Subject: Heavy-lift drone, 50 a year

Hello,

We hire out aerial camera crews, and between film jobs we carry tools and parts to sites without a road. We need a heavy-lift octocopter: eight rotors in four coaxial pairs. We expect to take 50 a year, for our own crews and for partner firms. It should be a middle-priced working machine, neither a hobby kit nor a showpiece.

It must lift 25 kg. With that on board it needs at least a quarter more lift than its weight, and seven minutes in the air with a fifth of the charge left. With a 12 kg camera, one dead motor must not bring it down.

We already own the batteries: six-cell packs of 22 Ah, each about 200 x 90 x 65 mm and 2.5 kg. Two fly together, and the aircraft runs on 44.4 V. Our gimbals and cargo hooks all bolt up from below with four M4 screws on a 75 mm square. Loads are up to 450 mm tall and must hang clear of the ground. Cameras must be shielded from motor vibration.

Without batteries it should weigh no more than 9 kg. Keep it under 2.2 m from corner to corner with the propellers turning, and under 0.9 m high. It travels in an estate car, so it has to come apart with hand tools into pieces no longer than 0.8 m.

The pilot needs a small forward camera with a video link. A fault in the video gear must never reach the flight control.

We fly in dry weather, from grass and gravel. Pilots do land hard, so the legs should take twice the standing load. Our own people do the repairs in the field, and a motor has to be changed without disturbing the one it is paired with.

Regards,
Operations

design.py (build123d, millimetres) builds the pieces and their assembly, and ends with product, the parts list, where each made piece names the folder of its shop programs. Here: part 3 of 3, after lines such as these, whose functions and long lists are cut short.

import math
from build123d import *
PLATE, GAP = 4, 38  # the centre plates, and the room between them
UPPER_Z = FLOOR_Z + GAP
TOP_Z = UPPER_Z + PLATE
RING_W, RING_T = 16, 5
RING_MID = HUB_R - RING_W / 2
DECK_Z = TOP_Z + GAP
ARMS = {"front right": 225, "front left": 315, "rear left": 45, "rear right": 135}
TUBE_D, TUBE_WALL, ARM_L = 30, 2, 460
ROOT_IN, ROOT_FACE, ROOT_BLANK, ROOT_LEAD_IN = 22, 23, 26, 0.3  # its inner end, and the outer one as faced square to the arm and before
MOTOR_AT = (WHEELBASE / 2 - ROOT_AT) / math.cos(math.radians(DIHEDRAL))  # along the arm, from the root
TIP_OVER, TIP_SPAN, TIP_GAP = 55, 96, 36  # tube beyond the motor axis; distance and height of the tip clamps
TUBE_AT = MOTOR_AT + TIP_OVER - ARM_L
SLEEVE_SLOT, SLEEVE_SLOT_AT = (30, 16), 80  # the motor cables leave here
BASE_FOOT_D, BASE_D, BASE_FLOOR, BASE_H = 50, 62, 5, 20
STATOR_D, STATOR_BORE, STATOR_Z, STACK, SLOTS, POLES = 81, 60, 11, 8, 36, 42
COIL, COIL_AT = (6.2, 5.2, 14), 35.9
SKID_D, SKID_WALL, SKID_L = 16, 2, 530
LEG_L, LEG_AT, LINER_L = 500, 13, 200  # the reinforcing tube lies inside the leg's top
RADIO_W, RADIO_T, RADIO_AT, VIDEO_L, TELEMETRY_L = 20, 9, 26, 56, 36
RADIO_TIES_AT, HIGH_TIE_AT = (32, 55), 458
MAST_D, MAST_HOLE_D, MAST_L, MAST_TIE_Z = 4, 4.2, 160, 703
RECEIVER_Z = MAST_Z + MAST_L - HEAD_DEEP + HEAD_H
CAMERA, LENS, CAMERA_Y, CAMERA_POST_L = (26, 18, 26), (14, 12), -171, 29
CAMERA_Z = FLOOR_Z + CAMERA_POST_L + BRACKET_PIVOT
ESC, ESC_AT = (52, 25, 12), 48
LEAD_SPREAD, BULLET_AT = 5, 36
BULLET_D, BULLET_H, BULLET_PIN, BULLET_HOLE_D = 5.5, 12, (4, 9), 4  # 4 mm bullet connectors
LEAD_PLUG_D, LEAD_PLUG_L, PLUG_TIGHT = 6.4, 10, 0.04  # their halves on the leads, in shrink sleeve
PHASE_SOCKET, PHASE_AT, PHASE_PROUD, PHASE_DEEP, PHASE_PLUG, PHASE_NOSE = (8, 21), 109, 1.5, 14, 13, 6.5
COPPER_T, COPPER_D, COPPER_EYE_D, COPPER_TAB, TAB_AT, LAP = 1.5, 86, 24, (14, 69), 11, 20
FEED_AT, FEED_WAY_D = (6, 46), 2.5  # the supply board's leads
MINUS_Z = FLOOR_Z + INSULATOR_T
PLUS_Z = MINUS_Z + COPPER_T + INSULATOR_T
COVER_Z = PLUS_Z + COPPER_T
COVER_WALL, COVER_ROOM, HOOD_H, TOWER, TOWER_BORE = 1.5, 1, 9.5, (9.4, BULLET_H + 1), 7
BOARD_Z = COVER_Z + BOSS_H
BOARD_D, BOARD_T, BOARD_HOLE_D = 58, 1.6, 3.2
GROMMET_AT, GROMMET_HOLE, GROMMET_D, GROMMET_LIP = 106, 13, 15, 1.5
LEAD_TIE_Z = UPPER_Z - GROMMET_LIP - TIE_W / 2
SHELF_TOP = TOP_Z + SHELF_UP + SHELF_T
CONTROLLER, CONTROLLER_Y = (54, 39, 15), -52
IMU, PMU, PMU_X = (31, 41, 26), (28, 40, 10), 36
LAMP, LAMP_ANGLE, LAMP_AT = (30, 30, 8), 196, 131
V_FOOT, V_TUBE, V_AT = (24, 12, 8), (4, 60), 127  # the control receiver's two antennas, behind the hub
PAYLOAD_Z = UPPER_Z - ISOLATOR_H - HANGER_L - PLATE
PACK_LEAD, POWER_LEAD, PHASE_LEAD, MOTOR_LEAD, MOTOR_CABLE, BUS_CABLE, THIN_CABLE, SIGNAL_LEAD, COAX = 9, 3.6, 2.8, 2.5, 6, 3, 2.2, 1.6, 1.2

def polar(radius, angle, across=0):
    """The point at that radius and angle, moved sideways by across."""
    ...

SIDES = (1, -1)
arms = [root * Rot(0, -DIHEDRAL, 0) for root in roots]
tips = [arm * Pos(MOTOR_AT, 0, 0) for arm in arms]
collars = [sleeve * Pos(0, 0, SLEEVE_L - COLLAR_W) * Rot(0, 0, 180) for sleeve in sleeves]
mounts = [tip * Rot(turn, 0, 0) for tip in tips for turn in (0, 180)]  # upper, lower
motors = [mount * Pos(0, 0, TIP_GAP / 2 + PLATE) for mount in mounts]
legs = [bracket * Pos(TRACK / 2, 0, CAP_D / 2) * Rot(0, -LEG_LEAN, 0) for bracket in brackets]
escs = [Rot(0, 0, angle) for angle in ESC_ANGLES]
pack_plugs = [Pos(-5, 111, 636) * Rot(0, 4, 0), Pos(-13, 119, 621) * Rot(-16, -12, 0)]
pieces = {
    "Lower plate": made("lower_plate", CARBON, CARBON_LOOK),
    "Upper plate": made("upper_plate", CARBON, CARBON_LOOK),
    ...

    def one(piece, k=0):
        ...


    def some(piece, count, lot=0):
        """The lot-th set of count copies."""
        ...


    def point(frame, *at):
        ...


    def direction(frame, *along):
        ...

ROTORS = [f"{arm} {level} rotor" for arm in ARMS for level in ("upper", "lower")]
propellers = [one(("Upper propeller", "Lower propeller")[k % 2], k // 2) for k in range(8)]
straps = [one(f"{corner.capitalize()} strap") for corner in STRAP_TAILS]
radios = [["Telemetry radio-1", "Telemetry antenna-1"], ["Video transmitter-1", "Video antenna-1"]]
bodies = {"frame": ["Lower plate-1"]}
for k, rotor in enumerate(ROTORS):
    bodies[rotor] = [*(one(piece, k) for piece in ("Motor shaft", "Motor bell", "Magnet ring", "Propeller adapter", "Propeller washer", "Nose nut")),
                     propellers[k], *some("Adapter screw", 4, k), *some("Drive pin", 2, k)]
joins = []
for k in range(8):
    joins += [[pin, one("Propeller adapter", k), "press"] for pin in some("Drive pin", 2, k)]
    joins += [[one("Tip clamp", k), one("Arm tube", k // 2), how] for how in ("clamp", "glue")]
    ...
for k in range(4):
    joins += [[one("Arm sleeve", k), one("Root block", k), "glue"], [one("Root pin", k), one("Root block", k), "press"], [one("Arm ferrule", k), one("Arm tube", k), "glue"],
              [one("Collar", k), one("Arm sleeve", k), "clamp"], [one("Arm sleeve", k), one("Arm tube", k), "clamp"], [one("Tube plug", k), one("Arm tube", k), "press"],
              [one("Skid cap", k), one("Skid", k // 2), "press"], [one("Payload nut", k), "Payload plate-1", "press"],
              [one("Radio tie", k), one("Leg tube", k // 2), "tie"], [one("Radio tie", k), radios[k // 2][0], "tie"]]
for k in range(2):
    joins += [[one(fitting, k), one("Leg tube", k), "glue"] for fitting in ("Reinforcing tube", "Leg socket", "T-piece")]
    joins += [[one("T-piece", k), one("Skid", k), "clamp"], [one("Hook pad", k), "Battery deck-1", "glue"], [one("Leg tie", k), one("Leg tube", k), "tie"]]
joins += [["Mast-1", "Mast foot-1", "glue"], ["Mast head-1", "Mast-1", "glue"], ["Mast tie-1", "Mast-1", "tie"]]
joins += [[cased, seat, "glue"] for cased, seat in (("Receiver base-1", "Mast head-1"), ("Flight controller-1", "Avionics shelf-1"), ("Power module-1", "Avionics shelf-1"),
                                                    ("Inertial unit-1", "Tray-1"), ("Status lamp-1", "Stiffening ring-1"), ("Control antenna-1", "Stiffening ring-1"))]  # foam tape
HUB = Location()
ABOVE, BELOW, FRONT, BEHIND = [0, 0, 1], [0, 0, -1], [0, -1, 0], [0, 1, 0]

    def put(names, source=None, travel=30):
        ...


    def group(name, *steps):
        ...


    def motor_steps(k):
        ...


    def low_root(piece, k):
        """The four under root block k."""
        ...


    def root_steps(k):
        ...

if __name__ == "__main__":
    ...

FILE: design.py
    def arm_steps(k):
        up, down, out = direction(arms[k], 0, 0, 1), direction(arms[k], 0, 0, -1), direction(arms[k], 1, 0, 0)
        return group(f"arm {k + 1}", put(one("Arm tube", k)), put(one("Arm ferrule", k), direction(arms[k], -1, 0, 0)), put(some("Tip clamp", 2, k), out, 120),
                     motor_steps(2 * k), put(f"@motor {2 * k + 1}", up), put(some("Tip bolt", 4, k), up, 35),
                     motor_steps(2 * k + 1), put(f"@motor {2 * k + 2}", down), put(some("Tip screw", 4, k), down), put(one("Tube plug", k), out))

    def bracket_steps(k):
        up = direction(legs[k], 0, 0, 1)
        return group(f"leg bracket {k + 1}", put(one("Leg block", k)), put(one("Leg cheek", 3 * k), FRONT), put(one("Leg socket", k), BEHIND, 40), put(one("Leg cheek", k + 1), BEHIND),
                     put(some("Cheek bolt", 4, k), FRONT, 50), put(some("Cheek nut", 4, k), BEHIND), put(one("Socket plug", k), up))

    def leg_steps(k):
        up, out, inward = direction(legs[k], 0, 0, 1), direction(legs[k], 1, 0, 0), direction(legs[k], -1, 0, 0)
        return group(f"leg {k + 1}", put(one("T-piece", k)), put(one("Skid", k), FRONT, SKID_L), put(some("Skid bolt", 2, k), out), put(some("Skid nut", 2, k), inward),
                     put(one("Skid cap", 3 * k), FRONT, 40), put(one("Skid cap", k + 1), BEHIND, 40), put(one("Leg tube", k), up, 60), put(one("Reinforcing tube", k), up, LINER_L + 10))

    order = [put("Lower plate-1"), put("Bus floor-1", ABOVE),
             group("minus", put("Minus plate-1"), put(some("Bullet pin", 8), ABOVE)), put("@minus", ABOVE), put("Bus separator-1", ABOVE),
             group("plus", put("Plus plate-1"), put(some("Bullet socket", 8), ABOVE)), put("@plus", ABOVE), put("Bus cover-1", ABOVE),
             put("Supply board-1", ABOVE), put(some("Nylon screw", 4), ABOVE, 40), put(some("Nylon nut", 4), BELOW), put(some("Nylon nut", 4, 1), BELOW),
             put(some("Post", 4) + some("Nose post", 2) + ["Camera post-1"], ABOVE), put(some("Post screw", 4), BELOW), put(some("Nose foot", 3), BELOW), put(some("Nose foot screw", 3), BELOW),
             *[step for k in range(4) for step in (root_steps(k), put(f"@root {k + 1}", ABOVE, 60), put(low_root("Root washer", k), BELOW), put(low_root("Root screw", k), BELOW))],
             bracket_steps(0), put("@leg bracket 1", ABOVE, 60), bracket_steps(1), put("@leg bracket 2", ABOVE, 60), put(some("Block screw", 12)[4:], BELOW),
             group("hub top", put("Upper plate-1"), put("Stiffening ring-1", ABOVE), put(some("Ring screw", 8), BELOW), put(some("Post", 4, 1), ABOVE), put(some("Post screw", 4, 1), BELOW),
                   put(some("Isolator", 4), BELOW), put(some("Isolator screw", 8), ABOVE), put(some("Motor socket", 8), BELOW), put(some("Socket screw", 16) + some("Grommet", 2), ABOVE)),
             put("@hub top", ABOVE, 60), put(some("Root washer", 8, 2), ABOVE),
             put(some("Root screw", 8, 2) + some("Outer root bolt", 8) + some("Block screw", 4) + some("Ring bolt", 2) + some("Nose screw", 2), ABOVE, 70),
             put("Mast foot-1", ABOVE), put(some("Mast bolt", 2), ABOVE, 70)]
    for k in range(2):
        order += [leg_steps(k), put(f"@leg {k + 1}", direction(legs[k], 0, 0, -1), 60)]
    for k in range(4):
        out = direction(arms[k], 1, 0, 0)
        order += [put(one("Collar", k), out), arm_steps(k), put(f"@arm {k + 1}", out, 70), put(one("Lock screw", k), direction(arms[k], 0, 1, 0)), put(one("Collar screw", k), direction(collars[k], 0, -1, 0))]
    order += [put(some("Speed controller", 8) + ["Status lamp-1", "Control antenna-1"], ABOVE, 50), put(some("Plus lead plug", 8) + some("Minus lead plug", 8), ABOVE, 50), put(some("Motor plug", 8), BELOW, 40),
              group("avionics", put("Avionics shelf-1"), put(some("Tray post", 4), BELOW), put(some("Tray screw", 4), ABOVE), put("Tray-1", BELOW), put(some("Tray screw", 4, 1), BELOW),
                    put(["Inertial unit-1", "Flight controller-1", "Power module-1"], ABOVE)),
              put(some("Shelf spacer", 4), ABOVE), put("@avionics", ABOVE, 60), put(some("Shelf screw", 4), ABOVE, 40),
              group("payload mount", put("Payload plate-1"), put(some("Payload nut", 4), ABOVE)), put(some("Payload hanger", 4), BELOW), put("@payload mount", BELOW), put(some("Payload screw", 4), BELOW, 40),
              put("Camera bracket-1", ABOVE), put("Bracket screw-1", ABOVE), put("Camera-1", FRONT), put("Camera screw-1", [1, 0, 0], 8), put("Camera screw-2", [-1, 0, 0], 8),
              put(["Plus plug-1", "Minus plug-1"], ABOVE), put("Battery deck-1", FRONT, 10), put(some("Post screw", 4, 2), ABOVE), put(some("Hook pad", 2), ABOVE),
              put("Mast-1", ABOVE), put("Mast head-1", ABOVE), put(["Receiver base-1", "Receiver dome-1"], ABOVE),
              *[put(radios[k], direction(legs[k], 1, 0, 0)) for k in range(2)],
              {"put": some("Radio tie", 4) + some("Leg tie", 2) + some("Lead tie", 2) + ["Mast tie-1"], "in_place": "tied"}, {"put": straps, "in_place": "threaded"}]
    for k in range(8):
        up = direction(motors[k], 0, 0, 1)
        order += [group(f"adapter {k + 1}", put(one("Propeller adapter", k)), put(some("Drive pin", 2, k), up)), put(f"@adapter {k + 1}", up), put(some("Adapter screw", 4, k), up),
                  put(propellers[k], up), put(one("Propeller washer", k), up), put(one("Nose nut", k), up)]

    # ------------------------------------------------------------ wiring
    # Pack rail, 44.4 V (50.4 V full): two six-cell packs of 22 Ah in series, one's minus socket on the other's plus pin; the two pack plugs, 4 AWG silicone leads, the copper plates.
    #   It carries 30 A in the hover at 13 kg, 126 A at 38 kg, 141 A at rated torque (6.7 A/mm2, 16 W a metre of lead) and 208 A at peak. Each lead is soldered over 20 mm of its tab.
    #   Each speed controller (75 A) takes it from a bullet socket and a bullet pin by 12 AWG leads.
    #   Motor k (20 A, 26 A peak): speed controller k, three phase leads, motor socket and plug k, the motor's three 16 AWG leads, which share a sleeve through the arm.
    #   The motors have neither brake nor encoder; the speed controllers commutate from back-EMF.
    # The supply board takes the pack rail by two leads of 40 mm, and splits it over two fuses, so that a fault in the video gear can't reach the flight controller.
    # 12 V rail, 0.5 A: the board's converter, behind F2 (0.5 A). Three-core cables (12 V, ground, video) go to camera and video transmitter.
    # 5 V rail, 3 A: the power module, behind F1 (2 A); it is the twelve-cell type. Four-core CAN cables carry it and the data to flight controller,
    #   satellite receiver and telemetry radio, and from the flight controller to inertial unit and status lamp.
    # Throttle: a two-core lead from the flight controller to each speed controller. Control link: two coaxial leads from its receiver to the V antenna.
    # The motor cables' braided sleeves guard them in slot and ferrule. The thin leads end in their units' own keyed plugs, which are left off
    # The packs are the pilot's. The motors' rail has no fuse: one that blew in flight would drop the aircraft.
    # Stop: there is no button. The flight controller cuts all throttles when it is disarmed by radio; pulling a pack plug cuts every rail.

    def stop(frame, at, along):
        return ["frame", point(frame, *at), direction(frame, *along)]

    def cable(d, colour, frame, *stops):
        return {"d": d, "finish": f"{colour} rubber", "through": [entry if entry[0] == "frame" else stop(frame, *entry) for entry in stops]}

    X, Y, Z, NX, NY, NZ = (1, 0, 0), (0, 1, 0), (0, 0, 1), (-1, 0, 0), (0, -1, 0), (0, 0, -1)
    RED, ORANGE = "#d8232a", "#f07818"
    LOOP_Z = (524, 494, 522, 526, 524, 524, 524, 524)  # how low each motor cable hangs under the hub
    ESC_END, ESC_TOP, BOARD_TOP, BOARD_R = ESC_AT + ESC[0], TOP_Z + ESC[2], BOARD_Z + BOARD_T, BOARD_D / 2
    LEAD_Z, ENTRY_Z, SLEEVED_FROM = TIP_GAP / 2 + PLATE + MOTOR_LEAD / 2 + 0.3, 4, 25  # the motor leads, from the middle of a tip
    PORT_Z, BUS_Z = SHELF_TOP + 8, SHELF_TOP + 5
    cables = []
    for k in range(8):
        side, radial = -SIDES[k % 2], Rot(0, 0, list(ARMS.values())[k // 2])
        for y in (-MOTOR_LEAD, 0, MOTOR_LEAD):  # out under the bell, round the plate's end and into the tube
            cables.append(cable(MOTOR_LEAD, "black", mounts[k], stop(motors[k], (COIL_AT - 1, y, STATOR_Z - 3), (0.6, 0, -0.8)), ((TIP_SPAN / 2, y, LEAD_Z), X), ((TIP_OVER + 2, y, LEAD_Z), X),
                                ((TIP_OVER + 11.5, y, (LEAD_Z + ENTRY_Z) / 2), NZ), ((TIP_OVER + 2, y, ENTRY_Z), NX), ((SLEEVED_FROM, y / 2, ENTRY_Z), NX)))
        cables.append(cable(MOTOR_CABLE, "black", arms[k // 2], stop(mounts[k], (SLEEVED_FROM, 0, ENTRY_Z), NX),
                            ((MOTOR_AT - 160, side * 4, 0), NX), ((TUBE_AT - 6, side * 4, 0), NX), ((SLEEVE_SLOT_AT - ROOT_IN, side * 4, -17), (-0.55, 0, -0.85)),
                            stop(radial, (135, side * 22, LOOP_Z[k]), (-0.86, side * 0.5, 0)), stop(escs[k], (PHASE_AT, 0, TOP_Z - PHASE_DEEP - PHASE_PLUG), Z)))
        for y, colour in ((-LEAD_SPREAD, RED), (0, ORANGE), (LEAD_SPREAD, "black")):
            cables.append(cable(PHASE_LEAD, colour, escs[k], ((ESC_END, y, TOP_Z + 10.5), X), ((PHASE_AT, y, TOP_Z + PHASE_PROUD), NZ)))
        for y, colour in ((LEAD_SPREAD, RED), (-LEAD_SPREAD, "black")):
            cables.append(cable(POWER_LEAD, colour, escs[k], ((ESC_AT, y, TOP_Z + 8), NX), ((BULLET_AT, y, TOP_Z - 4), NZ), ((BULLET_AT, y, COVER_Z + BULLET_H + LEAD_PLUG_L), NZ)))
    for side in SIDES:  # throttle leads
        port = CONTROLLER[0] / 2
        for angle, bends in ((67.5, [((44, 72, 620), (0.5, -0.85, 0)), ((62, 0, 620), NY), ((port, -44, PORT_Z), NX)]), (22.5, [((83, 21, 617), (-0.2, -1, 0)), ((port, -52, PORT_Z), NX)]),
                             (-22.5, [((73, -44, 615), (-0.8, -0.6, 0)), ((port, -60, PORT_Z), NX)]), (-67.5, [((27, -98, 616), (-0.8, -0.6, 0)), ((10, -88, 615), Y), ((10, CONTROLLER_Y - CONTROLLER[1] / 2, PORT_Z), Y)])):
            stops = [((*polar(ESC_END - 6, angle), ESC_TOP), Z), *bends]
            cables.append(cable(SIGNAL_LEAD, ORANGE, HUB, *[((side * x, y, z), (side * u, v, w)) for (x, y, z), (u, v, w) in stops]))
    for side, plug, tab_z, colour in zip(SIDES, pack_plugs, (PLUS_Z + COPPER_T, MINUS_Z + COPPER_T), (RED, "black")):
        x, z = side * TAB_AT, tab_z + PACK_LEAD / 2
        cables.append(cable(PACK_LEAD, colour, HUB, ((x, COPPER_TAB[1] - LAP, z), Y), ((x, GROMMET_AT - 3 * PACK_LEAD, z), Y), ((x, GROMMET_AT, LEAD_TIE_Z), Z), ((x, GROMMET_AT, TOP_Z + GROMMET_LIP), Z),
                            stop(plug, (0, 0, 0), Z)))
        feed = (side * FEED_AT[0], FEED_AT[1])
        cables.append(cable(SIGNAL_LEAD, colour, HUB, ((*feed, tab_z), Z), ((*feed, COVER_Z + HOOD_H + COVER_WALL), Z), ((side * 3, 41, BOARD_TOP + 7), NY), ((side, BOARD_R, BOARD_TOP + 2), NY)))
    for side, x in zip(SIDES, (-19, -22)):  # the control receiver's coaxial leads
        cables.append(cable(COAX, "grey", HUB, ((x, CONTROLLER_Y + CONTROLLER[1] / 2, BUS_Z), Y), ((x, 35, BUS_Z), Y), ((side * 2, 88, BUS_Z), Y), ((side * 2, 104, TOP_Z + RING_T + V_FOOT[2] / 2), Y),
                            ((side * 2, V_AT - V_FOOT[1] / 2, TOP_Z + RING_T + V_FOOT[2] / 2), Y)))

    cables += [
        cable(BUS_CABLE, RED, HUB, ((BOARD_R, 0, BOARD_TOP + 2), X), ((48, 0, BOARD_TOP + 2), X), ((61, 0, UPPER_Z - 3), Z), ((61, 0, BUS_Z - 11), Z), ((PMU_X + PMU[0] / 2, 0, BUS_Z), NX)),
        cable(BUS_CABLE, "black", HUB, ((PMU_X + 4, -PMU[1] / 2, BUS_Z), NY), ((PMU_X + 4, -24, BUS_Z), NY), ((CONTROLLER[0] / 2, -37, BUS_Z), NX)),
        cable(BUS_CABLE, "black", HUB, ((0, -IMU[1] / 2, BUS_Z), NY), ((0, CONTROLLER_Y + CONTROLLER[1] / 2, BUS_Z), NY)),
        cable(BUS_CABLE, "black", HUB, stop(Rot(0, 0, LAMP_ANGLE), (LAMP_AT - LAMP[0] / 2, 4, TOP_Z + RING_T + 5), (-1, 0, 0.4)), ((-80, -24, BUS_Z - 1), X), ((-CONTROLLER[0] / 2, -37, BUS_Z), X)),
        cable(BUS_CABLE, "black", HUB, ((RING_MID + 2, -20, RECEIVER_Z), NZ), ((RING_MID, -3.5, RECEIVER_Z - 40), NZ), ((RING_MID, -3.5, MAST_TIE_Z - 10), NZ), ((RING_MID - 8, -8, DECK_Z + 18), (-0.3, 0, -1)),
              ((92, -8, BUS_Z), NX), ((PMU_X + PMU[0] / 2, -7, BUS_Z), NX)),
        cable(THIN_CABLE, "white", HUB, ((0, -BOARD_R, BOARD_TOP + 2), NY), ((0, -48, BOARD_TOP + 2), NY), ((-24, -105, 566), NY), ((0, -140, 574), (0.3, -1, 0.5)), ((0, CAMERA_Y + CAMERA[1] / 2, CAMERA_Z - 8), (0, -1, 0.5))),
    ]
    leg_cable_starts = [[((PMU_X + PMU[0] / 2, 7, BUS_Z + 1), X), ((66, 0, BUS_Z - 8), (0.1, -0.2, -1)), ((66, -2, UPPER_Z), NZ), ((80, -22, 560), (1, -0.3, -0.2))],
                        [((-BOARD_R, 0, BOARD_TOP + 2), NX), ((-48, 0, BOARD_TOP + 2), NX), ((-80, -22, 560), (-1, -0.3, -0.2))]]
    for leg, side, start, length, sag_z in zip(legs, SIDES, leg_cable_starts, (TELEMETRY_L, VIDEO_L), (508, 492)):
        beside = TUBE_D / 2 + THIN_CABLE / 2
        cables.append(cable(THIN_CABLE, "black", HUB, *start, ((side * 120, -32, 554), (side, 0, -0.1)), ((side * 141, -30, 541), (side * 0.4, 0.1, -1)), ((side * 166, -22, sag_z), (side, 0.1, -0.7)),
                            stop(leg, (*polar(beside + 7, 180 + side * 20), HIGH_TIE_AT + 16), (0.7, side * 0.25, -0.7)), stop(leg, (*polar(beside, 180 + side * 20), HIGH_TIE_AT), NZ),
                            stop(leg, (*polar(beside + 3, 180), 340), NZ), stop(leg, (*polar(beside + 7, 180), 220), NZ), stop(leg, (*polar(beside + 3, 180 - side * 15), RADIO_AT + length + 60), (0.1, side * 0.2, -1)),
                            stop(leg, (*polar(beside + 2, side * 90), RADIO_AT + length + 28), (1, 0, -0.8)),
                            stop(leg, (TUBE_D / 2 + RADIO_T / 2, 0, RADIO_AT + length), NZ)))

    RPM = 100 * 44.4  # without load; the propeller holds it to about 3440 at rated torque and 3940 at peak
    product = {
        "name": "DV X8 coaxial octocopter",
        "yearly": 50,
        "pieces": pieces,
        "bodies": bodies,
        "joins": joins,
        "joints": [{"name": rotor, "type": "hinge", "on": "frame", "moves": rotor, "at": point(motors[k], 0, 0, BASE_H / 2), "axis": direction(motors[k], 0, 0, 1)} for k, rotor in enumerate(ROTORS)],
        "drives": [{"joint": rotor, "by": [one("Stator stack", k), one("Magnet ring", k)], "rated": 1.9, "peak": 2.5, "speed": round(RPM * 6)} for k, rotor in enumerate(ROTORS)],
        # At 0.0955 N m/A the motor's 20 and 26 A give 1.9 and 2.5 N m. A pair of rotors then lifts 101 and 132 N, and all eight 41 and 54 kg.
        "tools": [{"on": "Payload plate-1", "at": [0, 0, PAYLOAD_Z], "payload_kg": 25}],
        "balances": True,
        "cables": cables,
        "order": order,
        "show": [{"move": {rotor: turned for rotor in ROTORS}, "seconds": seconds, "steady": True} for turned, seconds in ((180, 1.5), (900, 2), (2880, 2.5))],
        "carries": [{"on": ["Payload plate-1"], "newtons": 245}, {"on": ["Battery deck-1"], "newtons": 50}],
        "spec": {"grams": 7200, "volts": 44.4,  # the loads: one pair of rotors at full thrust
                 "loads": [{"on": one("Propeller adapter", k), "newtons": newtons, "way": direction(tips[0], 0, 0, 1)} for k, newtons in ((0, 78), (1, 54))]},
    }
